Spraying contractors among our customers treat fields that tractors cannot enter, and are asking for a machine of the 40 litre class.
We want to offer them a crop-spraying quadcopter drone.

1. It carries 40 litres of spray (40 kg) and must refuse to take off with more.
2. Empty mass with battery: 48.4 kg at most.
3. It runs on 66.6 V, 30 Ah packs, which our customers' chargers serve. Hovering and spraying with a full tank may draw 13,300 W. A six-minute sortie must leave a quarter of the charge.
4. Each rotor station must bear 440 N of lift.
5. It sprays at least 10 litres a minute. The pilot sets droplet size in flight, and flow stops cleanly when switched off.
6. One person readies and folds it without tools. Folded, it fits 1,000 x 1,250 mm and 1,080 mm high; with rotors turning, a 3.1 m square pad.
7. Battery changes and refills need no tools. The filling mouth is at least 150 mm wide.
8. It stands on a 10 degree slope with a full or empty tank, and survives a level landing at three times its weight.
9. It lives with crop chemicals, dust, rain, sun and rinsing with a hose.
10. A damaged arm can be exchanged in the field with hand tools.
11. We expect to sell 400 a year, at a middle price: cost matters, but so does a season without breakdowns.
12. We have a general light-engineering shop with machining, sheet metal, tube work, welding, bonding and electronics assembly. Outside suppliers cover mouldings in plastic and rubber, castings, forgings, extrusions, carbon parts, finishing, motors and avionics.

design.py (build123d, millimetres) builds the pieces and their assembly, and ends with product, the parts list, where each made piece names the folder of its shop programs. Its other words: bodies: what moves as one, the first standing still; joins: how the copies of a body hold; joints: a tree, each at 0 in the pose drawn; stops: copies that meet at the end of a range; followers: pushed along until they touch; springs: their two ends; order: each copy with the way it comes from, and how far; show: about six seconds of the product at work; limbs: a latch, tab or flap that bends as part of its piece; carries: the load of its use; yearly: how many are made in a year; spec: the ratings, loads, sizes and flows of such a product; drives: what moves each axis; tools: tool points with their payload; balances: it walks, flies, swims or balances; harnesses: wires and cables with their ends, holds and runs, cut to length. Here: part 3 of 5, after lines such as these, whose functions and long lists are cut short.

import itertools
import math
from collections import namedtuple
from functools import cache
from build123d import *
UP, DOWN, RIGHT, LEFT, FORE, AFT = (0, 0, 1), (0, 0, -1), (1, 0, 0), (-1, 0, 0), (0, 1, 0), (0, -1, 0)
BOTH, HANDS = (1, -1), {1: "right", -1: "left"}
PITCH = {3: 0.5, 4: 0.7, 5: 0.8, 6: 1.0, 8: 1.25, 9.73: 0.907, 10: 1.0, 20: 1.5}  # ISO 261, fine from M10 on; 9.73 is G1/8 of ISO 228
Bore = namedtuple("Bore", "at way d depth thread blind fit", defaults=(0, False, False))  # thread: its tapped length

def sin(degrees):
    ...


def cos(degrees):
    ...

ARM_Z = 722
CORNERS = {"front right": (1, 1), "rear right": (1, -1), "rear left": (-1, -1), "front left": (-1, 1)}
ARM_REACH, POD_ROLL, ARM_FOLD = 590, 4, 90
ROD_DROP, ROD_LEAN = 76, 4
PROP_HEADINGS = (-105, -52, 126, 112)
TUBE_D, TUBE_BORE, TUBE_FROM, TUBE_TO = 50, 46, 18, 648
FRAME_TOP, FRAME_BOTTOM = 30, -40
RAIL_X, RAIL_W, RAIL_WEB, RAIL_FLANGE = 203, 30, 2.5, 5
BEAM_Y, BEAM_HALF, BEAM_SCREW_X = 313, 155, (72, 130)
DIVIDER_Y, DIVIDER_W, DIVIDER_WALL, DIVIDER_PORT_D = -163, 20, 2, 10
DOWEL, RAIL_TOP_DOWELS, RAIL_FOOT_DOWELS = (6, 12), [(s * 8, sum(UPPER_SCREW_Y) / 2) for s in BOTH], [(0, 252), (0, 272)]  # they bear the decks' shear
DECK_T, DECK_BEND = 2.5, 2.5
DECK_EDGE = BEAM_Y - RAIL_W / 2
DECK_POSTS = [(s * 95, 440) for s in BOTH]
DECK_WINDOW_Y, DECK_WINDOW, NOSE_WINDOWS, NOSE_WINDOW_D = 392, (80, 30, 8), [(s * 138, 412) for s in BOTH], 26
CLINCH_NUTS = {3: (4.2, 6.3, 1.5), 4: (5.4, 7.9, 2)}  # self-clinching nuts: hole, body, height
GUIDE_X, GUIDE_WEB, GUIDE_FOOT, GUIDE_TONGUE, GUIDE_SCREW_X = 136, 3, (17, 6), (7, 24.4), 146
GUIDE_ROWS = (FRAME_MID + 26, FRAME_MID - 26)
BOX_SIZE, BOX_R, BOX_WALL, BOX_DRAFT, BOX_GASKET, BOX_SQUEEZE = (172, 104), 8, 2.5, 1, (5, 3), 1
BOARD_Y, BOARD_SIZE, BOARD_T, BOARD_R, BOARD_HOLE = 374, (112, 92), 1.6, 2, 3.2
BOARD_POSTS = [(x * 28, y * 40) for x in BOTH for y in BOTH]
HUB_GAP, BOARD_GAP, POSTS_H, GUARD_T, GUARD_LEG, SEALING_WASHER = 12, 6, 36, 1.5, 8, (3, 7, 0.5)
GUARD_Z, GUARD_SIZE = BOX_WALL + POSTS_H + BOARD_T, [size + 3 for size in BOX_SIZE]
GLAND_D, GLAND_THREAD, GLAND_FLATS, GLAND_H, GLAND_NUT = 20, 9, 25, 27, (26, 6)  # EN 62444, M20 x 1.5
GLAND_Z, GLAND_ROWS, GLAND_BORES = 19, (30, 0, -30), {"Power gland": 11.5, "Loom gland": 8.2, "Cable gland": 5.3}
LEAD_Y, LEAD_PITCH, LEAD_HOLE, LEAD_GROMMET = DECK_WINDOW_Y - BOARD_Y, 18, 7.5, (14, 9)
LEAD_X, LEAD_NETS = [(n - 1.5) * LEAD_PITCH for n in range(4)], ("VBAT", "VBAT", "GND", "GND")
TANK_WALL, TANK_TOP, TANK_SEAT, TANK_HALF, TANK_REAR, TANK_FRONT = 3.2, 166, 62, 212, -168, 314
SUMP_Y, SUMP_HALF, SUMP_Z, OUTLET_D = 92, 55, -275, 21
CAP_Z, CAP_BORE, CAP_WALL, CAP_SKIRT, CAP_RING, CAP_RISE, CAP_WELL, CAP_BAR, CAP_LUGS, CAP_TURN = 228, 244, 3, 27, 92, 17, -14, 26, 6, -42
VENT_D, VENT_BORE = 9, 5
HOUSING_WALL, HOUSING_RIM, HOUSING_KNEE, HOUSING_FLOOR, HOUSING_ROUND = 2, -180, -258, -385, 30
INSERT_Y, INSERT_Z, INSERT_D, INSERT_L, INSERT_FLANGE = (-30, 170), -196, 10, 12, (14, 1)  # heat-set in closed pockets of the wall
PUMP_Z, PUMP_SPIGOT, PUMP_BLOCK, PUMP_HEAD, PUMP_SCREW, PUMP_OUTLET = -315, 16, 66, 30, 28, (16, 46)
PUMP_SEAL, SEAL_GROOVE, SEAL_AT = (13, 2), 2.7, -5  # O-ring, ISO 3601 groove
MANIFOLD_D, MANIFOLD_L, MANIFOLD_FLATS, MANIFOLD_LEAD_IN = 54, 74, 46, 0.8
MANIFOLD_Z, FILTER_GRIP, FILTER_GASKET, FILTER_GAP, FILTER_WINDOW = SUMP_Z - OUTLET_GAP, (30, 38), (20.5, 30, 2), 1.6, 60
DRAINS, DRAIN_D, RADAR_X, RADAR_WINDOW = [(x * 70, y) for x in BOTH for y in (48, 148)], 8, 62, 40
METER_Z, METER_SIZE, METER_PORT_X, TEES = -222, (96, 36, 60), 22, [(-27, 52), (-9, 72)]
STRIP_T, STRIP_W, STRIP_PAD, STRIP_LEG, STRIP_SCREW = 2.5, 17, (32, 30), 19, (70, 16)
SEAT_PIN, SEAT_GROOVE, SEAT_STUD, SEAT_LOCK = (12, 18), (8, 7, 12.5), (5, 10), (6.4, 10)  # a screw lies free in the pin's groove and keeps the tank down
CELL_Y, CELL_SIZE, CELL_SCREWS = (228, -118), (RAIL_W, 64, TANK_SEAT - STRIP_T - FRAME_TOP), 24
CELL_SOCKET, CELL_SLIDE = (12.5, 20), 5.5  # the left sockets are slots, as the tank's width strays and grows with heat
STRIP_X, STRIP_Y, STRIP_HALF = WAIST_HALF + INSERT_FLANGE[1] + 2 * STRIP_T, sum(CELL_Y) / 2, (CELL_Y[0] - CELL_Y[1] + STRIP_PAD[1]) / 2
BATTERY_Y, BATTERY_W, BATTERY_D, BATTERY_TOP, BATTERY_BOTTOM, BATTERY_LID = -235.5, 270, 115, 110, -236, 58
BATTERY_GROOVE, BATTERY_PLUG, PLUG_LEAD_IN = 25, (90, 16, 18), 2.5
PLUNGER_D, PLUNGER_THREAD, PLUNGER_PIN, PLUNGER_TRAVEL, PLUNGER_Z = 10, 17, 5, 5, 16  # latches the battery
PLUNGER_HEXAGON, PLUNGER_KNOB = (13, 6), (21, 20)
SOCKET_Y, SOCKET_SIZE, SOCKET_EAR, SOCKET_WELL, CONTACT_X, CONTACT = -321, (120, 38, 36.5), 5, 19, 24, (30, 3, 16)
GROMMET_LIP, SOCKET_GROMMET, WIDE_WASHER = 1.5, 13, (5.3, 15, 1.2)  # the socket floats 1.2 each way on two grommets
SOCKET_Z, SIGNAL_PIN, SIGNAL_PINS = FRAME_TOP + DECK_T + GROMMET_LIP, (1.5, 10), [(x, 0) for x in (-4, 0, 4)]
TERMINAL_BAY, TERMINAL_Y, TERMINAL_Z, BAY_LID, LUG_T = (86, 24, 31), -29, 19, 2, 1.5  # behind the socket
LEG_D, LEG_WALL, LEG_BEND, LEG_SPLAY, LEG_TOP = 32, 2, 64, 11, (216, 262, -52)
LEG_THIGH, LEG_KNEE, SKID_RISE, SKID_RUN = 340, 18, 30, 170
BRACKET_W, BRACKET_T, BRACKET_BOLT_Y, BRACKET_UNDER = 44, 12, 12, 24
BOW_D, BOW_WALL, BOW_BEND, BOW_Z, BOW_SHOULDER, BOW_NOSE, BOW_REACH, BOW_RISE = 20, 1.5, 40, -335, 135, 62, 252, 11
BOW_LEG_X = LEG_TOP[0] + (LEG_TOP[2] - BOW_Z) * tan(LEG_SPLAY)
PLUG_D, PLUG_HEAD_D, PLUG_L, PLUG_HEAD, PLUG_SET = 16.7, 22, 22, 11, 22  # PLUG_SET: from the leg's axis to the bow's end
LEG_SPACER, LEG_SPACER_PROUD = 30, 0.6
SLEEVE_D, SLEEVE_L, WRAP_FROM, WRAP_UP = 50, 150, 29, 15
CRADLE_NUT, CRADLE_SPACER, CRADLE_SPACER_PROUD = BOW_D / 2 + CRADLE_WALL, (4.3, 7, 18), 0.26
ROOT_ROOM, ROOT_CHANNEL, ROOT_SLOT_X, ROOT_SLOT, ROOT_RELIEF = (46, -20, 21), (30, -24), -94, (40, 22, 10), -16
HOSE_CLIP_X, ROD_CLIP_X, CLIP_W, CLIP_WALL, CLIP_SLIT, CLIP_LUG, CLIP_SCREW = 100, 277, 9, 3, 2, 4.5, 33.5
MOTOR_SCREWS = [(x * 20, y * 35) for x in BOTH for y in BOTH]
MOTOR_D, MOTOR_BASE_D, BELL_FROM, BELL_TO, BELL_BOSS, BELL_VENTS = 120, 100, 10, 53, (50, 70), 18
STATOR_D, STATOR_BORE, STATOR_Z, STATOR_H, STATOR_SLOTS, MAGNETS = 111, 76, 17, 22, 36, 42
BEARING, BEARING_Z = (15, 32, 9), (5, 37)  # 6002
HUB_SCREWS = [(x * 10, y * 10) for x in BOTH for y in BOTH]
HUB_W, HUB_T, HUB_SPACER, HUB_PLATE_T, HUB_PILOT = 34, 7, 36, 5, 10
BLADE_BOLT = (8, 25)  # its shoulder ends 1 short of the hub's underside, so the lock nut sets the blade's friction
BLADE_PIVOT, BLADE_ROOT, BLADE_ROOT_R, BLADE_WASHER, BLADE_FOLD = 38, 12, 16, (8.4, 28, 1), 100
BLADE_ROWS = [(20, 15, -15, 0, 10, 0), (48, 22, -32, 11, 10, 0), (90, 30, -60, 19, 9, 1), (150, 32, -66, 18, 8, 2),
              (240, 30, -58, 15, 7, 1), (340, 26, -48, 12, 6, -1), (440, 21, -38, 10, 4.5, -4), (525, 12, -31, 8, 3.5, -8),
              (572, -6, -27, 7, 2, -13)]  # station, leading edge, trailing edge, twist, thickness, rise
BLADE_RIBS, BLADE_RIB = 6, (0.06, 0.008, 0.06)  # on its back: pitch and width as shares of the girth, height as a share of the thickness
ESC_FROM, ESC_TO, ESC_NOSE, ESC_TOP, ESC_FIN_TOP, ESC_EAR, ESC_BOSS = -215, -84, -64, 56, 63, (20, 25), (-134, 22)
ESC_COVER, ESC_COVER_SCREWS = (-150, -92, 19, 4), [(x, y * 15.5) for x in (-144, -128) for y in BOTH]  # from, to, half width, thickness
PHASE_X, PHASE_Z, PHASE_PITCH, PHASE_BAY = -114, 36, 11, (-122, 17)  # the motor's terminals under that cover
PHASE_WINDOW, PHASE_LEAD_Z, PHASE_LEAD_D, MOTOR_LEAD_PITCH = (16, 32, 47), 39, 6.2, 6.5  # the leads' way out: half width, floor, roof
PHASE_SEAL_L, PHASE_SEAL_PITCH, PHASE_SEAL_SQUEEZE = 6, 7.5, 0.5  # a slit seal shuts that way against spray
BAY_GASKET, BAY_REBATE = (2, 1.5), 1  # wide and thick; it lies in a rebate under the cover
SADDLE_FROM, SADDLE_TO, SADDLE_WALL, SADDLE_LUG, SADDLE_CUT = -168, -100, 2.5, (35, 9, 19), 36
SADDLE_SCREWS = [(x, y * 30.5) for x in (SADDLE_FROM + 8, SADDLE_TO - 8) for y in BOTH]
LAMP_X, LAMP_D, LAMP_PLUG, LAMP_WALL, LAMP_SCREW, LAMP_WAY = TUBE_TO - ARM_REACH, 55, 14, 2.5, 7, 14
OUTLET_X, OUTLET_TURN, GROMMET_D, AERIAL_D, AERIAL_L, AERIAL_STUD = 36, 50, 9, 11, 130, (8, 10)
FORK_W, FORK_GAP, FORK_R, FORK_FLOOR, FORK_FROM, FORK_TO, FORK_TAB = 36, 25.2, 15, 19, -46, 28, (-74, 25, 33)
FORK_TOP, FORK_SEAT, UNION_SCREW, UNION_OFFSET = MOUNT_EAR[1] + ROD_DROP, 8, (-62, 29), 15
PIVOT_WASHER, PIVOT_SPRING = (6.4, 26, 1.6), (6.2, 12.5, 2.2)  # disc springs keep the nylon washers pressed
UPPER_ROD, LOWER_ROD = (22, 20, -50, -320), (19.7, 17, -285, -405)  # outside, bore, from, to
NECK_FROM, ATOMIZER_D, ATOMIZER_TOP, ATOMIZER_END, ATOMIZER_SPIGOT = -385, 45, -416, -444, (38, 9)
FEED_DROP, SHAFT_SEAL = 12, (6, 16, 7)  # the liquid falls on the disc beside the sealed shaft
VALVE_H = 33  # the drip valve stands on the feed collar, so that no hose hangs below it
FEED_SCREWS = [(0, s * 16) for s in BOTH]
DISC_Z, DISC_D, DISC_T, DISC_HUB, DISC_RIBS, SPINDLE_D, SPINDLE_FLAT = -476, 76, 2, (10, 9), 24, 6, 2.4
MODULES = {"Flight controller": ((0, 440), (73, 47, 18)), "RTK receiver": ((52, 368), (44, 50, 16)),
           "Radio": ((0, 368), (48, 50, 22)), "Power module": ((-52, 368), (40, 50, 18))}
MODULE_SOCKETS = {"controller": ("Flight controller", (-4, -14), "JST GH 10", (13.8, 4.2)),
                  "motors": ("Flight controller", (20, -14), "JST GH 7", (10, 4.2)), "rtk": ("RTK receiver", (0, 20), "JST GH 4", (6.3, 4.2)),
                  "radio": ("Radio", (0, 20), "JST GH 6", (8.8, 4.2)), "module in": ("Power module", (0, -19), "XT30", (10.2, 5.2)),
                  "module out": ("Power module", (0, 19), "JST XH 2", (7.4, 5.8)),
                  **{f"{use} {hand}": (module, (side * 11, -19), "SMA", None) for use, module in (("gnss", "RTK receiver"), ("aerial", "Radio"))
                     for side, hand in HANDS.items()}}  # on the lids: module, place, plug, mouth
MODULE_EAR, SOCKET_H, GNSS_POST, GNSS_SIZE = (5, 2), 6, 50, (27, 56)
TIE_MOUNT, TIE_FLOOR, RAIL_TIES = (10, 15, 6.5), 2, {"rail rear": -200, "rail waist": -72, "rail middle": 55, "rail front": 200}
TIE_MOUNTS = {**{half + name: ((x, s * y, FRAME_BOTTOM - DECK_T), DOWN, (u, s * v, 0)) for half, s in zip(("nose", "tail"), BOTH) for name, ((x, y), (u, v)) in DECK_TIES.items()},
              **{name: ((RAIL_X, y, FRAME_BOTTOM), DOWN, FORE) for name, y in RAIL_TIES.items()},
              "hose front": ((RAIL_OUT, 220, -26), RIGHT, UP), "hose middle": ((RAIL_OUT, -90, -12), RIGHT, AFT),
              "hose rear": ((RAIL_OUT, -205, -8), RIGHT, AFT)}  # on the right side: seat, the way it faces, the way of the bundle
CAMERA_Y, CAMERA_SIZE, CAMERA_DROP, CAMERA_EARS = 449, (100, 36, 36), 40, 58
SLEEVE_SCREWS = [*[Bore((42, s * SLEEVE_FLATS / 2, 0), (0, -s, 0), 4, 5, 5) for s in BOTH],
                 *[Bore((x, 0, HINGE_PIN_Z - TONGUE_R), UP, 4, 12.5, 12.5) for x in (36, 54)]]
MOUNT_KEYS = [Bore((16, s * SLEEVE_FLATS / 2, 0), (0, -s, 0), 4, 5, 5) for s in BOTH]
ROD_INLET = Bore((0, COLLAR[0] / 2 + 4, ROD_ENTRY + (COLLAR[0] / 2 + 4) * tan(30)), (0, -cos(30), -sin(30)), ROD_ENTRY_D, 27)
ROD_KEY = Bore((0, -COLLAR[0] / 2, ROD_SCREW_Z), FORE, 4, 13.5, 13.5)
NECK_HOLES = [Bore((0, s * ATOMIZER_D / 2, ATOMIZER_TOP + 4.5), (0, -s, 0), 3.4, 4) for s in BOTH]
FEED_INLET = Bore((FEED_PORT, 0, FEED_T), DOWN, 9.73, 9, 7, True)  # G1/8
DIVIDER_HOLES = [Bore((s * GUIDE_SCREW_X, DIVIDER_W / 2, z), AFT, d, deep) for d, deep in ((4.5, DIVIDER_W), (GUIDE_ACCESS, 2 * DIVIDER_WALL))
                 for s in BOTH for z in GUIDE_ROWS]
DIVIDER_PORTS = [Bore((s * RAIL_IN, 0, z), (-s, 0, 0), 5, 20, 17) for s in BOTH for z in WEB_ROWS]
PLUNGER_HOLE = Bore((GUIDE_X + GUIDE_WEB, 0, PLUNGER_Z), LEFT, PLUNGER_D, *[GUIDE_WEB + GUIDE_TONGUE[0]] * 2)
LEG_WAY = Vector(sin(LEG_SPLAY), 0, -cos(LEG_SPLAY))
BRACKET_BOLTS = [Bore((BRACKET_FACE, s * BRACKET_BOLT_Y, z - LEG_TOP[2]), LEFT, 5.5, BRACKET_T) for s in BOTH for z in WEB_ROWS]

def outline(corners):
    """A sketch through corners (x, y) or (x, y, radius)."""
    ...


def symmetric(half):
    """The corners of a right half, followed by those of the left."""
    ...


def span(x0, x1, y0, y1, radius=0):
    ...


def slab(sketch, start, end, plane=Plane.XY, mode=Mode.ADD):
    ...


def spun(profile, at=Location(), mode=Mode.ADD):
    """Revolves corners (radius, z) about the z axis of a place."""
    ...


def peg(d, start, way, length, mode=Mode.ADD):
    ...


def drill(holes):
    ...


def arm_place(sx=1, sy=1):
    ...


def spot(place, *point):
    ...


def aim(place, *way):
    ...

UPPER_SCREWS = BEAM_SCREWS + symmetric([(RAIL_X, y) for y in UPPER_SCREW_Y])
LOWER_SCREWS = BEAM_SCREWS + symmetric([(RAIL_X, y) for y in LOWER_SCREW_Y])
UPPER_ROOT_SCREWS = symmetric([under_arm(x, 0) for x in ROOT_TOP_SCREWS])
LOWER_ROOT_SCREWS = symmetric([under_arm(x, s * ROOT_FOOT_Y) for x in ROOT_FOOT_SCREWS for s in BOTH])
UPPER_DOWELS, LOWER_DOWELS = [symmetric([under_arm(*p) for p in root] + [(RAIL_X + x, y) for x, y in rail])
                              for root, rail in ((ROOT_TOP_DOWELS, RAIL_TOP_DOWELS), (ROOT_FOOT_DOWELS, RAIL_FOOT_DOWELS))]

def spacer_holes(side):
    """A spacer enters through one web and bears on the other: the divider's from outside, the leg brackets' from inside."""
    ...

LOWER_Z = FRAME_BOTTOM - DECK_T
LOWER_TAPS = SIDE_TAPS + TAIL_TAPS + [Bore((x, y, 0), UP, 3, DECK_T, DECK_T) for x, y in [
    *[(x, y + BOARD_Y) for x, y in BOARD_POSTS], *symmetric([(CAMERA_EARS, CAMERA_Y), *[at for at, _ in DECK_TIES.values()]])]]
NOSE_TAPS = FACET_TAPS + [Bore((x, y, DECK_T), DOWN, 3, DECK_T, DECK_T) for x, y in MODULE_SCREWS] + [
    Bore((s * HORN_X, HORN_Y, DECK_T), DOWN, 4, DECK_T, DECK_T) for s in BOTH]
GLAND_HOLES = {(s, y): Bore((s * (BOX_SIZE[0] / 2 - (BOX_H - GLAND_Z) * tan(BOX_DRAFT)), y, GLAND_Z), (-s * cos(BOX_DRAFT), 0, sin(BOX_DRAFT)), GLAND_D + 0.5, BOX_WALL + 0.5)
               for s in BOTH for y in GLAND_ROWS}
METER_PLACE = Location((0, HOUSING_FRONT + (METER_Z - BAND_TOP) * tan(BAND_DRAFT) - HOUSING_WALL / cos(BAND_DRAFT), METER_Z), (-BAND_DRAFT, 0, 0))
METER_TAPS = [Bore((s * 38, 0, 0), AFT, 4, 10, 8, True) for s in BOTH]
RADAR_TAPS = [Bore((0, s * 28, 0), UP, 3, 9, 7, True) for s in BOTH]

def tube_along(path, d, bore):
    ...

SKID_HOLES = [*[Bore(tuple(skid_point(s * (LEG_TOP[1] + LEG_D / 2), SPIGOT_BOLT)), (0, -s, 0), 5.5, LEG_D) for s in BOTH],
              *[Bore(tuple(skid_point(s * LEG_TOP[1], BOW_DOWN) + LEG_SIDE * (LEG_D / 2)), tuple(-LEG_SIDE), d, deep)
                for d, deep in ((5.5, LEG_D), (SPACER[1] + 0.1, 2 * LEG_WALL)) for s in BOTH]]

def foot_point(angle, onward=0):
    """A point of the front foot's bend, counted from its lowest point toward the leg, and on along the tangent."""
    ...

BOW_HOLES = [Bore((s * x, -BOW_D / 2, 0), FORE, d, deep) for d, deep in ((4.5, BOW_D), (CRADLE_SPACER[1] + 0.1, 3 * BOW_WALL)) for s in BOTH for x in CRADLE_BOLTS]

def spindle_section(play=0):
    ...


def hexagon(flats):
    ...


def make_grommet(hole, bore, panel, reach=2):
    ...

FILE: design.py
def make_gland(name):
    # Body, dome nut and seal as one; a seal with a hole for each lead is drawn with one bore
    r, flats = GLAND_D / 2, GLAND_FLATS
    with BuildPart() as gland:
        spun([(0, -GLAND_THREAD), (r - 0.7, -GLAND_THREAD), (r, 0.7 - GLAND_THREAD), (r, 0), (r, 19), (flats / 2 - 0.5, 19), (flats / 2 - 0.5, GLAND_H, 4), (0, GLAND_H)])
        for low, high in ((0, 6.5), (9, 19)):
            slab(hexagon(flats), low, high)
        peg(14, (0, 0, -GLAND_THREAD), UP, GLAND_THREAD + 12, Mode.SUBTRACT)
        peg(GLAND_BORES[name], (0, 0, 0), UP, GLAND_H, Mode.SUBTRACT)
    return gland.part


def make_gland_nut():
    with BuildPart() as nut:
        slab(hexagon(GLAND_NUT[0]), 0, GLAND_NUT[1])
        peg(GLAND_D, (0, 0, 0), UP, GLAND_NUT[1], Mode.SUBTRACT)
    return nut.part


def make_shaft_seal():
    """DIN 3760 A, with its open side on z = 0."""
    r, seat, wide = SHAFT_SEAL[0] / 2, SHAFT_SEAL[1] / 2, SHAFT_SEAL[2]
    with BuildPart() as seal:
        spun([(seat, wide), (seat, 0.7), (seat - 0.4, 0), (seat - 1.4, 0), (seat - 1.4, wide - 2), (r + 2, wide - 2), (r + 2.5, 0.5), (r + 1.5, 0.5), (r, 2), (r + 1.5, wide - 2), (r + 1.5, wide)])
    return seal.part

def make_plain_pin(d, length):
    """A flush clinch stud or a contact pin."""
    with BuildPart() as pin:
        spun([(0, 0), (d / 2, 0), (d / 2, length - 0.6), (d / 2 - 0.6, length), (0, length)])
    return pin.part


def make_cap_vent():
    # A grommet with a duckbill, which lets air in and no liquid out. The bill is drawn open
    with BuildPart() as vent:
        add(make_grommet(VENT_D, VENT_BORE, CAP_WALL))
        spun([(VENT_BORE / 2, 0), (VENT_D / 2, 0), (VENT_BORE / 2 + 0.5, -11), (VENT_BORE / 2, -11)])
    return vent.part


def make_clinch_nut(d):
    hole, body, high = CLINCH_NUTS[d]
    with BuildPart() as nut:
        spun([(d / 2, -0.9), (hole / 2, -0.9), (hole / 2, 0), (body / 2, 0), (body / 2, high), (d / 2, high)])
    return nut.part


def make_blade_bolt():
    """ISO 7379, from under its head."""
    (d, length), thread = BLADE_BOLT, 6
    with BuildPart() as bolt:
        spun([(0, 5.5), (6, 5.5), (6.5, 5), (6.5, 0), (d / 2, 0), (d / 2, -length), (2.3, -length), (2.3, -length - 2.6), (thread / 2, -length - 2.6),
              (thread / 2, -length - 10.4), (thread / 2 - 0.6, -length - 11), (0, -length - 11)])
        slab(hexagon(4), 2.2, 5.5, mode=Mode.SUBTRACT)
    return bolt.part


def make_pivot_spring():
    # Three nested discs, pressed to their working height and drawn as one
    bore, d, high = PIVOT_SPRING
    with BuildPart() as spring:
        spun([(d / 2, 0), (d / 2, high - 0.1), (bore / 2 + 0.6, high), (bore / 2, high), (bore / 2, 0.1), (d / 2 - 0.6, 0)])
    return spring.part


def make_pump_seal():
    bore, cord = PUMP_SEAL
    with BuildPart() as seal:
        Torus((bore + cord) / 2, cord / 2)
    return seal.part


def make_plunger_body():
    """The hexagon's underside lies on z = 0."""
    with BuildPart() as body:
        Cylinder(PLUNGER_D / 2, PLUNGER_THREAD, align=(Align.CENTER, Align.CENTER, Align.MAX))
        chamfer(body.edges().group_by(Axis.Z)[0], 0.6 * PITCH[PLUNGER_D])
        slab(hexagon(PLUNGER_HEXAGON[0]), 0, PLUNGER_HEXAGON[1])
        Cylinder(PLUNGER_PIN / 2 + 0.03, 4 * PLUNGER_THREAD, mode=Mode.SUBTRACT)
    return body.part


def make_plunger_pin():
    low, r, high, tip = PLUNGER_HEXAGON[1] + 0.3, PLUNGER_KNOB[0] / 2, PLUNGER_KNOB[1], PLUNGER_THREAD + PLUNGER_TRAVEL
    with BuildPart() as pin:
        peg(PLUNGER_PIN, (0, 0, -tip), UP, tip + low + 1)
        chamfer(pin.edges().group_by(Axis.Z)[0], 0.08 * PLUNGER_PIN)
        with BuildSketch(Plane.XZ):
            with BuildLine():
                neck = Spline((0.62 * r, low), (0.94 * r, low + 0.55 * high), tangents=((-0.1, 1), (1, 0.9)))
                rim = ThreePointArc(neck @ 1, (r, low + 0.65 * high), (0.93 * r, low + 0.76 * high))
                crown = Spline(rim @ 1, (0, low + high), tangents=((-0.6, 0.5), (-1, 0)))
                Polyline(crown @ 1, (0, low), neck @ 0)
            make_face()
        revolve(axis=Axis.Z)
    return pin.part


def make_tie_mount():
    long, wide, high = TIE_MOUNT
    with BuildPart() as mount:
        slab(span(-long / 2, long / 2, -wide / 2, wide / 2, 2), 0, high)
        slab(span(-2.5, 2.5, -wide, wide), high - 2.7, high - 1.2, mode=Mode.SUBTRACT)
        drill([Bore((0, 0, high), DOWN, 6.2, high - TIE_FLOOR), Bore((0, 0, high), DOWN, 3.4, high)])
    return mount.part


INSERT_TAP = Bore((0, 0, INSERT_FLANGE[1]), DOWN, 5, INSERT_L - 1, INSERT_L - 1)


def make_tank_insert():
    # The knurl and the groove that lock it in the wall are left out
    r, (flange_d, proud) = INSERT_D / 2, INSERT_FLANGE
    with BuildPart() as insert:
        spun([(0, proud), (flange_d / 2, proud), (flange_d / 2, 0), (r, 0), (r, -INSERT_L, 1), (0, -INSERT_L)])
        drill([INSERT_TAP])
    return insert.part


def make_drip_valve():
    # Drawn open, without its poppet and spring
    with BuildPart() as valve:
        spun([(0, -6), (FEED_INLET.d / 2, -6), (FEED_INLET.d / 2, 0), (6.9, 0), (6.9, VALVE_H - 2.5, 0.6), (5, VALVE_H - 2.5), (5, VALVE_H - 1.4),
              (6, VALVE_H - 1.4), (6, VALVE_H), (0, VALVE_H)])
        slab(hexagon(14), 0, 5)
        peg(6, (0, 0, -6), UP, VALVE_H + 6, Mode.SUBTRACT)
    return valve.part


# ======== Bought units
def pod_place(roll):
    return Location((ARM_REACH, 0, 0), (roll * POD_ROLL, 0, 0))


def make_arm_tube(roll):
    """Carbon tube, drilled in a jig that sets the pod's roll."""
    pod, r = pod_place(roll), TUBE_D / 2
    radial = [(h.at[0], s * 90, 4.2) for h, s in zip(MOUNT_KEYS, BOTH)] + [(LAMP_X - LAMP_SCREW, s * 90, 2.4) for s in BOTH]
    radial += [(ESC_BOSS[0], 0, ESC_BOSS[1] + 1), (OUTLET_X, 180 + OUTLET_TURN, GROMMET_D)] + [(OUTLET_X, 180, AERIAL_STUD[0] + 0.2)] * (roll > 0)
    with BuildPart() as tube:
        peg(TUBE_D, (TUBE_FROM, 0, 0), RIGHT, TUBE_TO - TUBE_FROM)
        peg(TUBE_BORE, (TUBE_FROM, 0, 0), RIGHT, TUBE_TO - TUBE_FROM, Mode.SUBTRACT)
        for hole in SLEEVE_SCREWS:
            peg(4.2, (hole.at[0], 0, 0), -Vector(hole.way), r + 1, Mode.SUBTRACT)
        for x, turn, d in radial:
            peg(d, spot(pod, x, 0, 0), aim(pod * Rot(turn, 0, 0), *UP), r + 1, Mode.SUBTRACT)
    return tube.part


def make_rod_tube(sizes):
    d, bore, top, bottom = sizes
    with BuildPart() as tube:
        spun([(bore / 2, top), (d / 2, top), (d / 2, bottom), (bore / 2, bottom)])
        if sizes == UPPER_ROD:
            drill([ROD_INLET, Bore(ROD_KEY.at, ROD_KEY.way, 4.2, 18)])
    return tube.part


MOTOR_TAPS = [Bore((x, y, 0), UP, 4, 8, 8) for x, y in MOTOR_SCREWS]
BELL_TAPS = [Bore((x, y, BELL_BOSS[1]), DOWN, 4, 13, 11, True) for x, y in HUB_SCREWS]


def make_motor_base():
    seat, low, high = BEARING[1] / 2, BEARING_Z[0] + BEARING[2], BEARING_Z[1]
    top, carrier = high + BEARING[2], STATOR_BORE / 2
    with BuildPart() as base:
        spun([(seat, 0), (MOTOR_BASE_D / 2, 0), (MOTOR_BASE_D / 2 + 7, 8), (20, 8), (20, STATOR_Z + 8), (carrier - 2, STATOR_Z + 8), (carrier - 2, STATOR_Z), (carrier, STATOR_Z),
              (carrier, STATOR_Z + STATOR_H), (carrier - 2, STATOR_Z + STATOR_H), (carrier - 2, STATOR_Z + 12), (20, STATOR_Z + 12), (20, top), (seat, top),
              (seat, high), (seat - 2, high), (seat - 2, low), (seat, low)])
        drill(MOTOR_TAPS)
    return base.part


def make_motor_stator():
    with BuildPart() as stator:
        with BuildSketch(Plane.XY.offset(STATOR_Z)):
            Circle(STATOR_BORE / 2 + 4)
            with PolarLocations(STATOR_D / 2 - 7.5, STATOR_SLOTS):
                Rectangle(15, 4)
            Circle(STATOR_BORE / 2, mode=Mode.SUBTRACT)
        extrude(amount=STATOR_H)
        with Locations((0, 0, STATOR_Z + STATOR_H / 2)):
            with PolarLocations(STATOR_D / 2 - 7, STATOR_SLOTS):
                Box(10, 7, STATOR_H + 6)  # coils
    return stator.part


def make_motor_magnets():
    with BuildPart() as magnets:
        with BuildSketch(Plane.XY.offset(STATOR_Z)):
            Circle(MOTOR_D / 2 - 1.5)
            Circle(STATOR_D / 2 + 0.6, mode=Mode.SUBTRACT)
            with PolarLocations(STATOR_D / 2 + 1, MAGNETS):
                Rectangle(2.4, 1.5, mode=Mode.SUBTRACT)
        extrude(amount=STATOR_H)
    return magnets.part


def make_motor_bell():
    r, (boss, top) = MOTOR_D / 2, BELL_BOSS
    with BuildPart() as bell:
        spun([(r - 1.5, BELL_FROM), (r, BELL_FROM), (r, BELL_TO, 1), (boss / 2, BELL_TO + 5, 2), (boss / 2, top, 1), (BEARING[0] / 2, top), (BEARING[0] / 2, 46),
              (10, 46), (10, 50), (20, 50), (boss / 2, BELL_TO + 2), (r - 1.5, BELL_TO - 2)])
        with Locations((0, 0, BELL_TO - 6)):
            with PolarLocations(r, BELL_VENTS):
                Box(8, 16, 6, mode=Mode.SUBTRACT)
        drill(BELL_TAPS)
    return bell.part


def make_motor_shaft():
    r, top, pilot = BEARING[0] / 2, BELL_BOSS[1], HUB_PILOT / 2 - 0.02
    with BuildPart() as shaft:
        spun([(0, 2), (10, 2), (10, BEARING_Z[0]), (r, BEARING_Z[0]), (r, top), (pilot, top), (pilot, top + 5.5), (pilot - 0.5, top + 6), (0, top + 6)])
    return shaft.part


def airfoil(x, lead, trail, twist, thick, rise):
    shape = [(1, 0.04), (0.7, 0.36), (0.35, 0.56), (0.1, 0.4), (0, 0), (0.1, -0.32), (0.35, -0.44), (0.7, -0.24), (1, -0.04)]
    flat = [(lead + (trail - lead) * along, thick * high) for along, high in shape]
    points = [Vector(x, y * cos(twist) - z * sin(twist), rise + y * sin(twist) + z * cos(twist)) for y, z in flat]
    through = lambda *run: Edge.make_spline(list(run), parameters=list(range(len(run))))
    skin, (pitch, wide, high) = through(*points), BLADE_RIB
    lift = Vector(0, -sin(twist), cos(twist)) * thick * high
    back = [points[-1], points[0], *[skin @ (n * pitch + s * wide / 2) + lift * (s == 0) for n in range(1, BLADE_RIBS + 1) for s in (-1, 0, 1)]]
    return Face(Wire([*[Edge.make_line(a, b) for a, b in zip(back, back[1:])], through(back[-1], *points[3:])]))


def make_blade(clockwise):
    with BuildPart() as blade:
        loft([airfoil(*row) for row in BLADE_ROWS])
        slab(outline([(-BLADE_ROOT_R, -BLADE_ROOT_R, BLADE_ROOT_R - 0.5), (24, -BLADE_ROOT_R, 2), (24, BLADE_ROOT_R, 2), (-BLADE_ROOT_R, BLADE_ROOT_R, BLADE_ROOT_R - 0.5)]),
             -BLADE_ROOT / 2, BLADE_ROOT / 2)
        drill([Bore((0, 0, BLADE_ROOT / 2), DOWN, BLADE_BOLT[0] + 0.1, BLADE_ROOT)])
        if clockwise:
            mirror(about=Plane.XZ, mode=Mode.REPLACE)
    return blade.part


ESC_TAPS = [Bore((x, y, ESC_TOP), DOWN, 3, 8, 7, True) for x, y in ESC_COVER_SCREWS]
PHASE_TAPS = [Bore((PHASE_X, n * PHASE_PITCH, PHASE_Z), DOWN, 4, 8, 7, True) for n in (-1, 0, 1)]


def phase_bay(grown=0):
    back, half = PHASE_BAY
    return span(back - grown, ESC_COVER[1] - BAY_GASKET[0] + grown, -half - grown, half + grown, 3 + grown)


def phase_window(grown=0):
    half, floor, roof = PHASE_WINDOW
    return span(-half - grown, half + grown, floor - grown, roof + grown, 3 + grown)


def make_speed_controller():
    half = TUBE_D / 2 - 0.5
    with BuildPart() as esc:
        slab(span(ESC_FROM, ESC_TO, -half, half, 5), ESC_EAR[0], ESC_TOP)
        chamfer(esc.edges().group_by(Axis.Z)[-1], 2)
        slab(span(ESC_TO - 6, ESC_NOSE, -19, 19, 3), ESC_EAR[0], ESC_TOP - 3)
        slab(phase_bay(), PHASE_Z, ESC_TOP, mode=Mode.SUBTRACT)
        slab(phase_bay(BAY_GASKET[0]), ESC_TOP - BAY_REBATE, ESC_TOP, mode=Mode.SUBTRACT)
        slab(phase_window(), PHASE_X + 6, ESC_NOSE, Plane.YZ, Mode.SUBTRACT)
        with Locations((ESC_FROM + 33, 0, ESC_TOP)):
            with GridLocations(0, 5, 1, 9):
                Box(58, 1.8, 2 * (ESC_FIN_TOP - ESC_TOP))
        for x, y in SADDLE_SCREWS:
            slab(span(x - 7, x + 7, y / 2, math.copysign(SADDLE_LUG[0], y), 3), *ESC_EAR)
        peg(TUBE_D, (ESC_FROM, 0, 0), RIGHT, -ESC_FROM, Mode.SUBTRACT)
        peg(ESC_BOSS[1], (ESC_BOSS[0], 0, -6), UP, 36)  # the leads leave it inside the tube
        drill([*[Bore((x, y, ESC_EAR[1]), DOWN, 3.4, 5) for x, y in SADDLE_SCREWS], *ESC_TAPS, *PHASE_TAPS])
    return esc.part


def make_phase_seal():
    with BuildPart() as seal:
        slab(phase_window(PHASE_SEAL_SQUEEZE), ESC_NOSE - PHASE_SEAL_L, ESC_NOSE, Plane.YZ)
        chamfer(seal.edges().group_by(Axis.X)[-1], 1)
        drill([Bore((ESC_NOSE, n * PHASE_SEAL_PITCH, PHASE_LEAD_Z), LEFT, PHASE_LEAD_D, PHASE_SEAL_L) for n in (-1, 0, 1)])
    return seal.part


def make_terminal_gasket():
    wide, thick = BAY_GASKET
    with BuildPart() as gasket:
        slab(phase_bay(wide), 0, thick)
        slab(phase_bay(), 0, thick, mode=Mode.SUBTRACT)
    return gasket.part


def make_controller_cover():
    start, stop, half, thick = ESC_COVER
    with BuildPart() as cover:
        slab(span(start, stop, -half, half, 4), 0, thick)
        chamfer(cover.edges().group_by(Axis.Z)[-1], 1)
        for x, y in ESC_COVER_SCREWS:
            slab(span(x - 3.5, x + 3.5, y - math.copysign(3.5, y), 2 * y, 3), thick / 2, thick, mode=Mode.SUBTRACT)
        drill([Bore((x, y, 0), UP, 3.4, thick) for x, y in ESC_COVER_SCREWS])
    return cover.part


def make_radio_aerial():
    with BuildPart() as aerial:
        spun([(0, -AERIAL_STUD[1]), (AERIAL_STUD[0] / 2, -AERIAL_STUD[1]), (AERIAL_STUD[0] / 2, 0),
              (AERIAL_D / 2 + 1, 0), (AERIAL_D / 2 + 1, 22), (AERIAL_D / 2, 26), (AERIAL_D / 2 - 1.5, AERIAL_L, 3), (0, AERIAL_L)])
    return aerial.part


ATOMIZER_TAPS = [*[Bore((x, y, ATOMIZER_END), UP, 3, 8, 6.5, True) for x, y in FEED_SCREWS],
                 *[Bore((0, math.copysign(ATOMIZER_SPIGOT[0] / 2, h.at[1]), h.at[2]), h.way, 3, 7, 6, True) for h in NECK_HOLES]]
ATOMIZER_ROTOR = (30, ATOMIZER_END + 11, ATOMIZER_TOP - 3)


def make_atomizer_motor():
    r, spigot, (rotor, low, high) = ATOMIZER_D / 2, ATOMIZER_SPIGOT[0] / 2 - 0.05, ATOMIZER_ROTOR
    fins = [p for z in range(ATOMIZER_END + 7, ATOMIZER_TOP - 4, 3) for p in ((r, z), (r - 1.5, z), (r - 1.5, z + 1.5), (r, z + 1.5))]
    top, journal = ATOMIZER_TOP + ATOMIZER_SPIGOT[1], SPINDLE_D / 2 + 0.03
    with BuildPart() as motor:
        spun([(journal, ATOMIZER_END), (r, ATOMIZER_END), *fins, (r, ATOMIZER_TOP), (spigot, ATOMIZER_TOP), (spigot, top, 0.5), (0, top),
              (0, high + 0.1), (rotor / 2 + 0.4, high + 0.1), (rotor / 2 + 0.4, low - 0.1), (journal, low - 0.1)])
        drill(ATOMIZER_TAPS)
    return motor.part


SPINDLE_TAP = Bore((0, 0, DISC_Z + DISC_T), UP, 3, 9, 7.5, True)


def make_atomizer_spindle():
    (rotor, low, high), shoulder = ATOMIZER_ROTOR, DISC_Z + DISC_HUB[1] + 0.5
    with BuildPart() as spindle:
        spun([(0, shoulder), (SPINDLE_D / 2, shoulder), (SPINDLE_D / 2, low), (rotor / 2, low), (rotor / 2, high), (0, high)])
        slab(spindle_section(), DISC_Z + DISC_T, shoulder)
        drill([SPINDLE_TAP])
    return spindle.part


UNION_FROM, UNION_TO = -50, -6


def make_hose_union():
    """The origin is under its screw; the flow runs along x."""
    with BuildPart() as union:
        slab(span(-34, 6, -6, 6, 3), 0, 3)
        slab(span(-34, -22, -4, 4), 0, UNION_OFFSET)
        peg(14, (UNION_FROM, 0, UNION_OFFSET), RIGHT, UNION_TO - UNION_FROM)
        peg(6, (UNION_FROM, 0, UNION_OFFSET), RIGHT, UNION_TO - UNION_FROM, Mode.SUBTRACT)
        drill([Bore((0, 0, 3), DOWN, 4.5, 3)])
    return union.part


def make_battery():
    x, y = BATTERY_W / 2, BATTERY_D / 2
    with BuildPart() as pack:
        slab(span(-x, x, -y, y, 8), BATTERY_BOTTOM, BATTERY_TOP)
        chamfer(pack.edges().group_by(Axis.Z)[-1] + pack.edges().group_by(Axis.Z)[0], 4)
        slab(span(-x - 3, x + 3, -y - 3, y + 3, 10), BATTERY_LID - 22, BATTERY_LID)
        for side in BOTH:
            slab(span(side * (GUIDE_X - GUIDE_TONGUE[0] - 0.5), side * (x + 1), -BATTERY_GROOVE / 2, BATTERY_GROOVE / 2), BATTERY_BOTTOM, FRAME_TOP, mode=Mode.SUBTRACT)
            for left, right in ((-112, -46), (-38, 38), (46, 112)):
                slab(span(left, right, side * (y - 2), side * (y + 1)), BATTERY_BOTTOM, FRAME_TOP, mode=Mode.SUBTRACT)
            slab(span(side * 78, side * 122, -24, 24, 8), BATTERY_TOP, BATTERY_TOP + 11)
            fillet(pack.edges(Select.LAST).group_by(Axis.Z)[-1], 3)
            slab(span(side * 88, side * 112, -13, 13, 3), BATTERY_TOP + 9, BATTERY_TOP + 11, mode=Mode.SUBTRACT)
            slab(span(-120, 120, side * (y - 1.5), side * (y + 1)), BATTERY_LID, BATTERY_TOP, mode=Mode.SUBTRACT)  # leaves a pillar at each corner
        floor, half = GUIDE_X - GUIDE_TONGUE[0] - 0.5, BATTERY_GROOVE / 2
        ramp = [(floor - PLUNGER_TRAVEL - 1, BATTERY_BOTTOM), (floor, BATTERY_BOTTOM), (floor, BATTERY_BOTTOM + 30)]
        slab(outline(ramp), -half, half, Plane.XZ, Mode.SUBTRACT)  # pushes the latch back
        drill([Bore((floor, 0, PLUNGER_Z), LEFT, PLUNGER_PIN + 1, PLUNGER_TRAVEL + 1)])
        with Locations((-4, 12 - y, BATTERY_TOP)):
            with GridLocations(7, 0, 30, 1):
                Box(3, 12, 4, mode=Mode.SUBTRACT)  # vents
        hood, front = SOCKET_Z + SOCKET_SIZE[2] + 0.5, SOCKET_Y - BATTERY_Y - SOCKET_SIZE[1] / 2 - 4
        slab(span(-80, 80, hood, hood + 34, 5), y - 2, y + 2, Plane.XZ)
        drill([Bore((s * 75, -y - 2, hood + z), FORE, 5, 2) for s in BOTH for z in (6, 28)])
        slab(outline([(-y, hood), (front, hood), (front, hood + 16, 4), (front + 18, hood + 30, 6), (-y, hood + 30)]), -70, 70, Plane.YZ)
        for left, right in ((-36, -19), (-18, 18), (19, 36)):
            slab(outline([(-y, hood + 4), (front - 2, hood + 4), (front - 2, hood + 17, 4), (front + 17, hood + 32, 6), (-y, hood + 32)]), left, right, Plane.YZ)
        (wide, deep, long), plug = BATTERY_PLUG, SOCKET_Y - BATTERY_Y
        slab(span(-wide / 2, wide / 2, plug - deep / 2, plug + deep / 2, 3), hood - long, hood)
        chamfer(pack.edges().filter_by_position(Axis.Z, hood - long - 0.1, hood - long + 0.1).filter_by_position(Axis.Y, plug - deep, plug + deep), 1)
        drill([Bore((x, plug, hood - long), UP, *SIGNAL_PIN) for x, _ in SIGNAL_PINS])
        with Locations(*[(s * CONTACT_X, plug, hood - 10) for s in BOTH]):
            Box(CONTACT[0] + 1, *CONTACT[1:], mode=Mode.SUBTRACT)
    return pack.part


def make_battery_handle():
    foot = BATTERY_TOP
    with BuildPart() as handle:
        slab(outline(symmetric([(78, foot), (78, foot + 14, 6), (48, foot + 44, 60)])), -12, 12, Plane.XZ)
        slab(outline(symmetric([(69, foot - 1), (69, foot + 11, 4), (44, foot + 32, 50)])), -12, 12, Plane.XZ, Mode.SUBTRACT)
        with Locations((0, 0, foot + 44)):
            with GridLocations(13, 0, 6, 1):
                Box(5, 16, 6, mode=Mode.SUBTRACT)
    return handle.part


TERMINAL_TAPS = [Bore((x, TERMINAL_Y, TERMINAL_Z), DOWN, 5, 11, 10, True) for x in LEAD_X]
BAY_TAPS = [Bore((s * (TERMINAL_BAY[0] / 2 - 4), TERMINAL_Y - 4, TERMINAL_BAY[2]), DOWN, 3, 8, 7, True) for s in BOTH]


def bay_plan():
    return span(-TERMINAL_BAY[0] / 2, TERMINAL_BAY[0] / 2, -SOCKET_SIZE[1] / 2 - TERMINAL_BAY[1], -SOCKET_SIZE[1] / 2)


def make_battery_socket():
    x, y, high = SOCKET_SIZE[0] / 2, SOCKET_SIZE[1] / 2, SOCKET_SIZE[2]
    u, v = [size / 2 + 0.2 for size in BATTERY_PLUG[:2]]
    with BuildPart() as socket:
        slab(span(-x, x, -y, y, 5), 0, high)
        slab(span(-u, u, -v, v, 3), high - SOCKET_WELL, high, mode=Mode.SUBTRACT)
        chamfer(socket.faces().sort_by(Axis.Z)[-1].inner_wires()[0].edges(), PLUG_LEAD_IN)
        slab(span(-BEAM_SCREW_X[0] - 11, BEAM_SCREW_X[0] + 11, -y, y, 5), 0, SOCKET_EAR)
        slab(bay_plan(), 0, TERMINAL_BAY[2])
        for lead in LEAD_X:
            slab(span(lead - 7.5, lead + 7.5, -y - TERMINAL_BAY[1], -y - 2), TERMINAL_Z, high, mode=Mode.SUBTRACT)
        drill([*[Bore((s * BEAM_SCREW_X[0], -BEAM_Y - SOCKET_Y, SOCKET_EAR), DOWN, SOCKET_GROMMET, SOCKET_EAR) for s in BOTH], *TERMINAL_TAPS, *BAY_TAPS])
    return socket.part


def make_socket_lid():
    with BuildPart() as lid:
        slab(bay_plan(), 0, BAY_LID)
        drill([Bore((*h.at[:2], 0), UP, 3.4, BAY_LID) for h in BAY_TAPS])
    return lid.part


def make_socket_contact():
    with BuildPart() as contact:
        Box(*CONTACT, align=(Align.CENTER, Align.CENTER, Align.MIN))
        chamfer(contact.edges().group_by(Axis.Z)[-1], 1)
    return contact.part


CELL_FOOT = 6
CELL_LOCK = Bore((CELL_SIZE[0] / 2, SEAT_LOCK[0], CELL_SIZE[2] - SEAT_LOCK[1]), LEFT, 4.2, CELL_SIZE[0] - 5)
CELL_TAP = Bore((5 - CELL_SIZE[0] / 2, *CELL_LOCK.at[1:]), LEFT, 4, 5, 5)


def make_load_cell(slide):
    x, y, high = CELL_SIZE[0] / 2, CELL_SIZE[1] / 2, CELL_SIZE[2]
    with BuildPart() as cell:
        slab(span(-x, x, -y, y, 3), 0, high - 5)
        slab(span(-x, x, -15, 15, 3), high - 5, high)
        with BuildSketch(Plane.XY.offset(high)):  # takes the tank's pin
            SlotOverall(CELL_SOCKET[0] + 2 * slide, CELL_SOCKET[0]) if slide else Circle(CELL_SOCKET[0] / 2)
        extrude(amount=-CELL_SOCKET[1], mode=Mode.SUBTRACT)
        chamfer(cell.faces().sort_by(Axis.Z)[-1].inner_wires()[0].edges(), 1.5)
        drill([CELL_LOCK, CELL_TAP])
        for side in BOTH:
            peg(10.5, (0, side * CELL_SCREWS, CELL_FOOT), UP, high, Mode.SUBTRACT)
            peg(5.5, (0, side * CELL_SCREWS, 0), UP, CELL_FOOT, Mode.SUBTRACT)
    return cell.part


def make_module(name):
    (wide, long, high), (ear, thick) = MODULES[name][1], MODULE_EAR
    with BuildPart() as module:
        slab(span(-wide / 2, wide / 2, -long / 2, long / 2, 3), 0, high)
        chamfer(module.edges().group_by(Axis.Z)[-1], 1)
        if name != "Flight controller":
            slab(span(-5, 5, -long / 2 - 2 * ear, long / 2 + 2 * ear, 3), 0, thick)
            drill([Bore((0, s * (long / 2 + ear), thick), DOWN, 3.4, thick) for s in BOTH])
            with Locations((0, 0, high)):
                with GridLocations(5, 0, 6, 1):
                    Box(2.5, long - 24, 4, mode=Mode.SUBTRACT)
        for _, (x, y), _, mouth in [socket for socket in MODULE_SOCKETS.values() if socket[0] == name]:
            with BuildSketch(Plane((x, y, high))):
                if mouth:
                    Rectangle(mouth[0] + 2, mouth[1] + 2)
                    Rectangle(mouth[0] + 0.2, mouth[1] + 0.2, mode=Mode.SUBTRACT)
                else:
                    Circle(6.35 / 2)  # SMA, 1/4-36
                    Circle(4.6 / 2, mode=Mode.SUBTRACT)
            extrude(amount=SOCKET_H)
    return module.part


def make_gnss_antenna():
    r, high = GNSS_SIZE[0] / 2, GNSS_SIZE[1]
    with BuildPart() as antenna:
        spun([(0, -6), (2, -6), (2, 0), (r, 0), (r, 14), (r - 2, high, 5), (0, high)])
    return antenna.part


def make_camera():
    wide, deep, high = CAMERA_SIZE
    with BuildPart() as camera:
        slab(span(-CAMERA_EARS - 6, CAMERA_EARS + 6, -7, 7, 4), -MODULE_EAR[1], 0)
        slab(span(-30, 30, -10, 7, 3), -CAMERA_DROP, 0)
        slab(span(-wide / 2, wide / 2, -CAMERA_DROP - high / 2, high / 2 - CAMERA_DROP, high / 2 - 2), -deep / 2, deep / 2, Plane.XZ)
        for x in (-33, 0, 33):
            peg(20, (x, deep / 2, -CAMERA_DROP), AFT, 2, Mode.SUBTRACT)  # two lamps and the lens
        peg(11, (0, deep / 2, -CAMERA_DROP), AFT, 2)
        drill([Bore((s * CAMERA_EARS, 0, 0), DOWN, 3.4, MODULE_EAR[1]) for s in BOTH])
    return camera.part


def make_terrain_radar():
    with BuildPart() as radar:
        slab(span(-25, 25, -35, 35, 6), 0, 16)
        peg(RADAR_WINDOW - 2, (0, 0, 0), DOWN, 4)
        drill(RADAR_TAPS)
    return radar.part


def make_strainer():
    with BuildPart() as strainer:
        spun([(7, -20), (10, -20), (10, 0), (22, 0), (22, 4), (18, 4), (16, 44, 3), (0, 44), (0, 42), (14, 42), (16, 4), (7, 4)])
        with Locations((0, 0, 21)):
            with PolarLocations(16, 12):
                Box(8, 2, 32, mode=Mode.SUBTRACT)
        slab(hexagon(19), 44, 52)
    return strainer.part


def make_filter_plug():
    """It unscrews from below, drains the tank and brings its mesh sleeve with it."""
    (d, long), port = FILTER_GRIP, PUMP_Z - MANIFOLD_Z + MANIFOLD_L + FILTER_GAP
    with BuildPart() as plug:
        spun([(0, -long), (d / 2, -long, 3), (d / 2, 0), (10, 0), (10, 15), (7.7, 15), (7.7, port + 12), (9.1, port + 12), (9.1, port + 15), (6.7, port + 15),
              (6.7, -4), (d / 2 - 4, -4), (d / 2 - 4, 3 - long), (0, 3 - long)])
        with Locations((0, 0, port)):
            with PolarLocations(7, 6):
                Box(4, 5, 20, mode=Mode.SUBTRACT)  # the mesh over these windows is left out
        with Locations((0, 0, -long)):
            with PolarLocations(d / 2 + 1, 10):
                Cylinder(2.5, long, mode=Mode.SUBTRACT)
    return plug.part


PUMP_HOLES = [Bore((s * PUMP_SCREW, 0, PUMP_HEAD - 3), DOWN, 4.5, PUMP_HEAD - 3) for s in BOTH]


def make_pump():
    """The axis is z, with the inlet below z = 0 and the outlet toward +y."""
    half, (at, reach) = PUMP_BLOCK / 2, PUMP_OUTLET
    spigot, groove, low, high = PUMP_SPIGOT / 2 - 0.1, PUMP_SEAL[0] / 2, SEAL_AT - SEAL_GROOVE / 2, SEAL_AT + SEAL_GROOVE / 2
    with BuildPart() as pump:
        spun([(0, -10), (spigot, -10, 0.8), (spigot, low), (groove, low), (groove, high), (spigot, high), (spigot, 0), (24, 0), (24, 78, 4), (0, 78)])
        slab(span(-half, half, -half, half, 14), 0, PUMP_HEAD)
        peg(15, (0, 0, at), FORE, reach)
        spun([(0, -10), (6, -10), (6, 10), (21, 10), (21, 22), (3.03, 22), (3.03, 35.9), (14.4, 35.9), (14.4, 68.1), (0, 68.1)], mode=Mode.SUBTRACT)
        peg(7, (0, 0, at), FORE, reach, Mode.SUBTRACT)
        drill([*PUMP_HOLES, *[Bore((*h.at[:2], PUMP_HEAD), DOWN, 7.5, 3) for h in PUMP_HOLES]])
    return pump.part


def make_pump_impeller():
    with BuildPart() as impeller:
        spun([(0, 19), (18, 19), (18, 21), (3, 21), (3, 36), (14, 36), (14, 68), (0, 68)])
        with Locations((0, 0, 15.5)):
            with PolarLocations(12, 6):
                Box(11, 1.5, 8, rotation=(0, 0, 25))
    return impeller.part


METER_INLET = Location((0, -20, -20), (135, 0, 0))


def make_flow_meter():
    wide, deep, high = METER_SIZE
    with BuildPart() as meter:
        slab(span(-wide / 2, wide / 2, -deep, 0, 4), -high / 2, high / 2)
        for side, (y, z) in zip(BOTH, TEES):
            x = side * METER_PORT_X
            peg(10, (x, y, 0), UP, z - 8)
            peg(15, spot(METER_INLET, x, 0, 0), aim(METER_INLET, *UP), 30)
            peg(7, spot(METER_INLET, x, 0, 0), aim(METER_INLET, *UP), 30, Mode.SUBTRACT)
            slab(span(x - 5, x + 5, -31, -5, 4), -24, 20, mode=Mode.SUBTRACT)
            peg(7, (x, y, 0), UP, z, Mode.SUBTRACT)
        drill(METER_TAPS)
    return meter.part


TEE_HALF = 21


def make_hose_tee():
    with BuildPart() as tee:
        peg(14, (-TEE_HALF, 0, 0), RIGHT, 2 * TEE_HALF)
        spun([(0, 0), (6, 0), (6, -7.5), (8, -9), (8, -20), (0, -20)])
        peg(6.5, (-TEE_HALF, 0, 0), RIGHT, 2 * TEE_HALF, Mode.SUBTRACT)
        spun([(0, 0), (3, 0), (3, -8), (5, -8), (5, -20), (0, -20)], mode=Mode.SUBTRACT)
    return tee.part


def make_foot_wrap():
    end = 90 + LEG_KNEE
    with BuildPart() as wrap:
        with BuildLine() as path:
            ThreePointArc(foot_point(WRAP_FROM), foot_point((WRAP_FROM + end) / 2), foot_point(end))
            Line(foot_point(end), foot_point(end, WRAP_UP))
        tube_along(path.wire(), SLEEVE_D, LEG_D)
    return wrap.part


# ======== Where the copies stand
BODY = Pos(0, 0, ARM_Z)
NOSE_END, TAIL_END = HALVES = [BODY, BODY * Rot(0, 0, 180)]
ROLLS = [sx * sy for sx, sy in CORNERS.values()]  # 1: the rotor turns anticlockwise, seen from above
ARMS = [BODY * arm_place(*corner) for corner in CORNERS.values()]
PODS = [arm * pod_place(roll) for arm, roll in zip(ARMS, ROLLS)]
PROP_TURNS = [heading - arm.orientation.Z for heading, arm in zip(PROP_HEADINGS, ARMS)]
ROTORS = [pod * Rot(0, 0, turn) for pod, turn in zip(PODS, PROP_TURNS)]
FORKS = [pod * Pos(0, 0, -ROD_DROP) for pod in PODS]

RODS = [fork * Rot(0, ROD_LEAN, 0) for fork in FORKS]
LAMPS = [pod * Plane.YZ.offset(LAMP_X).location for pod in PODS]
HOSE_CLIPS, ROD_CLIPS = [[pod * Plane.YZ.offset(x - ARM_REACH).location * Rot(0, 180 * (roll > 0), 0) for pod, roll in zip(PODS, ROLLS)] for x in (HOSE_CLIP_X, ROD_CLIP_X)]
UNIONS = [fork * Location((UNION_SCREW[0], -FORK_W / 2, UNION_SCREW[1]), (90, 0, 0)) for fork in FORKS]
OUTLETS = [pod * Location((OUTLET_X, 0, 0), (180 + OUTLET_TURN, 0, 0)) * Pos(0, 0, TUBE_BORE / 2) for pod in PODS]
SKIDS = [half * Pos(LEG_TOP[0], 0, LEG_TOP[2]) for half in HALVES]
BRACKETS = [skid * Pos(0, s * LEG_TOP[1], 0) for skid in SKIDS for s in BOTH]
BOWS = [half * Pos(0, LEG_TOP[1], BOW_Z) for half in HALVES]
BOXES = [half * Location((0, BOARD_Y, LOWER_Z), (0, 180, 0)) for half in HALVES]
BOARDS = [box * Pos(0, 0, BOX_WALL + gap) for box, gap in zip(BOXES, (HUB_GAP, BOARD_GAP))]
GLAND_SEATS = {key: Plane(hole.at, x_dir=Vector(FORE).cross(Vector(hole.way)), z_dir=-Vector(hole.way)).location for key, hole in GLAND_HOLES.items()}
GLANDS = {(k, s, y): kind for k, kinds in enumerate((("Cable gland", "Loom gland", "Cable gland"), ("Power gland", "Power gland", "Cable gland")))
          for s in BOTH for y, kind in zip(GLAND_ROWS, kinds)}  # by box, end and row
SOCKET_PLACE = BODY * Pos(0, SOCKET_Y, SOCKET_Z)
RAILS = [BODY * Pos(s * RAIL_X, 0) for s in BOTH]
CELLS = [BODY * Location((s * RAIL_X, y, FRAME_TOP), (0, 0, 90 - s * 90)) for s in BOTH for y in CELL_Y]
STRIPS = [BODY * Location((s * STRIP_X, STRIP_Y, TANK_SEAT - STRIP_T), (0, 0, 90 - s * 90)) for s in BOTH]
PLUNGER_PLACE = BODY * Location((GUIDE_X - GUIDE_TONGUE[0] + PLUNGER_THREAD, BATTERY_Y, PLUNGER_Z), (0, 90, 0))
PUMPS = [BODY * Location((s * MANIFOLD_FLATS / 2, SUMP_Y, PUMP_Z), (0, s * 90, 0)) for s in BOTH]
METER = BODY * METER_PLACE
TEE_PLACES = [METER * Pos(s * METER_PORT_X, y, z) for s, (y, z) in zip(BOTH, TEES)]
RADAR = BODY * Pos(RADAR_X, SUMP_Y, HOUSING_FLOOR + HOUSING_WALL)
DECK_TOP = FRAME_TOP + DECK_T
OTHER_FOOT = Location((0, 0, 0), tuple(LEG_WAY), 180)
BLADE_SEATS = [Rot(0, 0, turn) * Pos(BLADE_PIVOT, 0, 0) for turn in (0, 180)]
TUBES, BLADES = ("Clockwise arm tube", "Anticlockwise arm tube"), ("Clockwise blade", "Anticlockwise blade")
LENSES, LAMP_BOARDS = ("Red lens", "Green lens"), ("Red lamp board", "Green lamp board")
LOAD_CELLS = ("Load cell", "Sliding load cell")
ANTICLOCKWISE, CLOCKWISE, FRONT, REAR = (0, 2), (1, 3), (0, 3), (1, 2)


def facing(point, way):
    return Plane(point, z_dir=way).location


def heads(holes, grip=0):
    """Where screws stand that go into these holes through a piece of that thickness."""
    return [facing(Vector(h.at) - Vector(h.way) * grip, -Vector(h.way)) for h in holes]


def nuts(holes, grip):
    return [facing(Vector(h.at) + Vector(h.way) * grip, h.way) for h in holes]


def level(points, z, way=UP):
    return [facing((x, y, z), way) for x, y in points]


def each(frames, *places, only=None):
    """(number of the frame, location) for these places in each frame."""
    frames = frames if isinstance(frames, list) else [frames]
    return [(k, frame * place) for k, frame in enumerate(frames) if only is None or k in only for place in places or [Location()]]


def clinched(d):
    """The nuts of one size in both lower decks and the nose deck, each on the face away from its screw."""
    decks = [(half * Pos(0, 0, LOWER_Z), LOWER_TAPS) for half in HALVES] + [(NOSE_END * Pos(0, 0, FRAME_TOP), NOSE_TAPS)]
    return [(k, deck * place) for k, (deck, threads) in enumerate(decks) for place in nuts([h for h in threads if h.d == d], DECK_T)]


def sided(point, side):
    return Vector(side * point[0], point[1], point[2])


MOUNTS = {(name, side): BODY * Plane(sided(at, side), x_dir=sided(along, side), z_dir=sided(way, side)).location
          for side in BOTH for name, (at, way, along) in TIE_MOUNTS.items()}

PLACES = {
    "Right rail": each(RAILS[0]),
    "Left rail": each(RAILS[1]),
    "Rail spacer": [spacer for rail, side in zip(RAILS, BOTH) for spacer in each(rail, *heads(spacer_holes(side), RAIL_WEB - RAIL_W))],
    "End beam": each(HALVES, Pos(0, BEAM_Y)),
    "Divider": each(BODY, Pos(0, DIVIDER_Y)),
    "Divider screw": each(BODY * Pos(0, DIVIDER_Y), *heads(DIVIDER_PORTS, RAIL_W)),
    "Battery guide": each(BODY * Pos(0, BATTERY_Y), Location(), Rot(0, 0, 180)),
    "Guide rear screw": each(BODY, *[facing((s * GUIDE_SCREW_X, -DECK_EDGE - RAIL_WEB, z), AFT) for s in BOTH for z in GUIDE_ROWS]),
    "Guide front screw": each(BODY * Pos(0, DIVIDER_Y), *heads(DIVIDER_HOLES[:4], DIVIDER_WALL - DIVIDER_W)),
    "Plunger body": each(PLUNGER_PLACE),
    "Plunger pin": each(PLUNGER_PLACE),
    "Plunger nut": each(PLUNGER_PLACE, Pos(0, 0, PLUNGER_HOLE.depth - PLUNGER_THREAD)),
    "Lower deck": each(HALVES, Pos(0, 0, LOWER_Z)),
    "Nose deck": each(NOSE_END, Pos(0, 0, FRAME_TOP)),
    "Tail deck": each(TAIL_END, Pos(0, 0, FRAME_TOP)),
    "Small clinch nut": clinched(3),
    "Large clinch nut": clinched(4),
    "Deck post": each(HALVES, *level(DECK_POSTS, FRAME_BOTTOM)),
    "Lower deck screw": each(HALVES, *level(LOWER_SCREWS, LOWER_Z, DOWN)),
    "Upper deck screw": each(NOSE_END, *level(UPPER_SCREWS, DECK_TOP)) + each(TAIL_END, *level(UPPER_SCREWS[2:], DECK_TOP)),
    "Lower root screw": each(HALVES, *level(LOWER_ROOT_SCREWS + DECK_POSTS, LOWER_Z, DOWN)),
    "Upper root screw": each(HALVES, *level(UPPER_ROOT_SCREWS + DECK_POSTS, DECK_TOP)),
    "Lower dowel": each(HALVES, *level(LOWER_DOWELS, LOWER_Z + DOWEL[1], DOWN)),
    "Upper dowel": each(HALVES, *level(UPPER_DOWELS, DECK_TOP - DOWEL[1])),
    "Slot trim": each(ARMS, Pos(ROOT_SLOT_X, 0, LOWER_Z)),
    "Root trim": each(ARMS, Pos(ROOT_SLOT_X, 0, ROOT_CHANNEL[1])),
    "Window trim": each(TAIL_END, Pos(0, DECK_WINDOW_Y, FRAME_TOP)),
    "Leg bracket": each(BRACKETS),
    "Bracket bolt": each(BRACKETS, *heads(BRACKET_BOLTS)),
    "Bracket washer": each(BRACKETS, *nuts(BRACKET_BOLTS, BRACKET_T + RAIL_W)),
    "Bracket nut": each(BRACKETS, *nuts(BRACKET_BOLTS, BRACKET_T + RAIL_W + WIDE_WASHER[2])),
    "Skid": each(SKIDS),
    "Skid bolt": each(SKIDS, *heads(SKID_HOLES[:2])),
    "Skid nut": each(SKIDS, *nuts(SKID_HOLES[:2], LEG_D)),
    "Cross bow": each(BOWS),
    "Bow plug": each(BOWS, *[Rot(0, 0, turn) * Pos(BOW_LEG_X - PLUG_SET, 0) for turn in (0, 180)]),
    "Leg spacer": each(SKIDS, *heads(SKID_HOLES[2:4], LEG_SPACER_PROUD - LEG_SPACER)),
    "Bow screw": each(SKIDS, *heads(SKID_HOLES[2:4], LEG_SPACER_PROUD)),
    "Arm cradle": each(BOWS, Location(), Rot(0, 180, 0)),
    "Cradle spacer": each(BOWS, *heads(BOW_HOLES[:4], CRADLE_SPACER_PROUD - CRADLE_SPACER[2])),
    "Cradle bolt": each(BOWS, *heads(BOW_HOLES[:4], CRADLE_SPACER_PROUD)),
    "Cradle nut": each(BOWS, *nuts(BOW_HOLES[:4], BOW_D / 2 + CRADLE_NUT)),
    "Foot wrap": each([SKIDS[0], SKIDS[1] * OTHER_FOOT]),
    "Skid wrap": each([SKIDS[0] * OTHER_FOOT, SKIDS[1]], facing(foot_point(-SKID_RISE, -4), foot_point(-SKID_RISE, -1) - foot_point(-SKID_RISE))),
    "Hub board": each(BOARDS[0]),
    "Power board": each(BOARDS[1]),
    "Board box": each(BOXES),
    **{name: [(k, BOXES[k] * GLAND_SEATS[s, y]) for (k, s, y), kind in GLANDS.items() if kind == name] for name in GLAND_BORES},
    "Gland nut": each(BOXES, *[seat * Location((0, 0, -BOX_WALL), (180, 0, 0)) for seat in GLAND_SEATS.values()]),
    "Blind grommet": each(BOXES, *[Pos(x, LEAD_Y) for x in LEAD_X], only=[0]),
    "Lead grommet": each(BOXES, *[Pos(x, LEAD_Y) for x in LEAD_X], only=[1]),
    "Hub post": each(BOARDS[0], *level(BOARD_POSTS, -HUB_GAP)),
    "Board post": each(BOARDS[1], *level(BOARD_POSTS, -BOARD_GAP)),
    "Hub guard post": each(BOARDS[0], *level(BOARD_POSTS, BOARD_T)),
    "Guard post": each(BOARDS[1], *level(BOARD_POSTS, BOARD_T)),
    "Box gasket": each(BOXES, Pos(0, 0, GUARD_Z - BOX_GASKET[1])),
    "Board guard": each(HALVES, Pos(0, BOARD_Y, LOWER_Z - GUARD_Z - GUARD_T)),
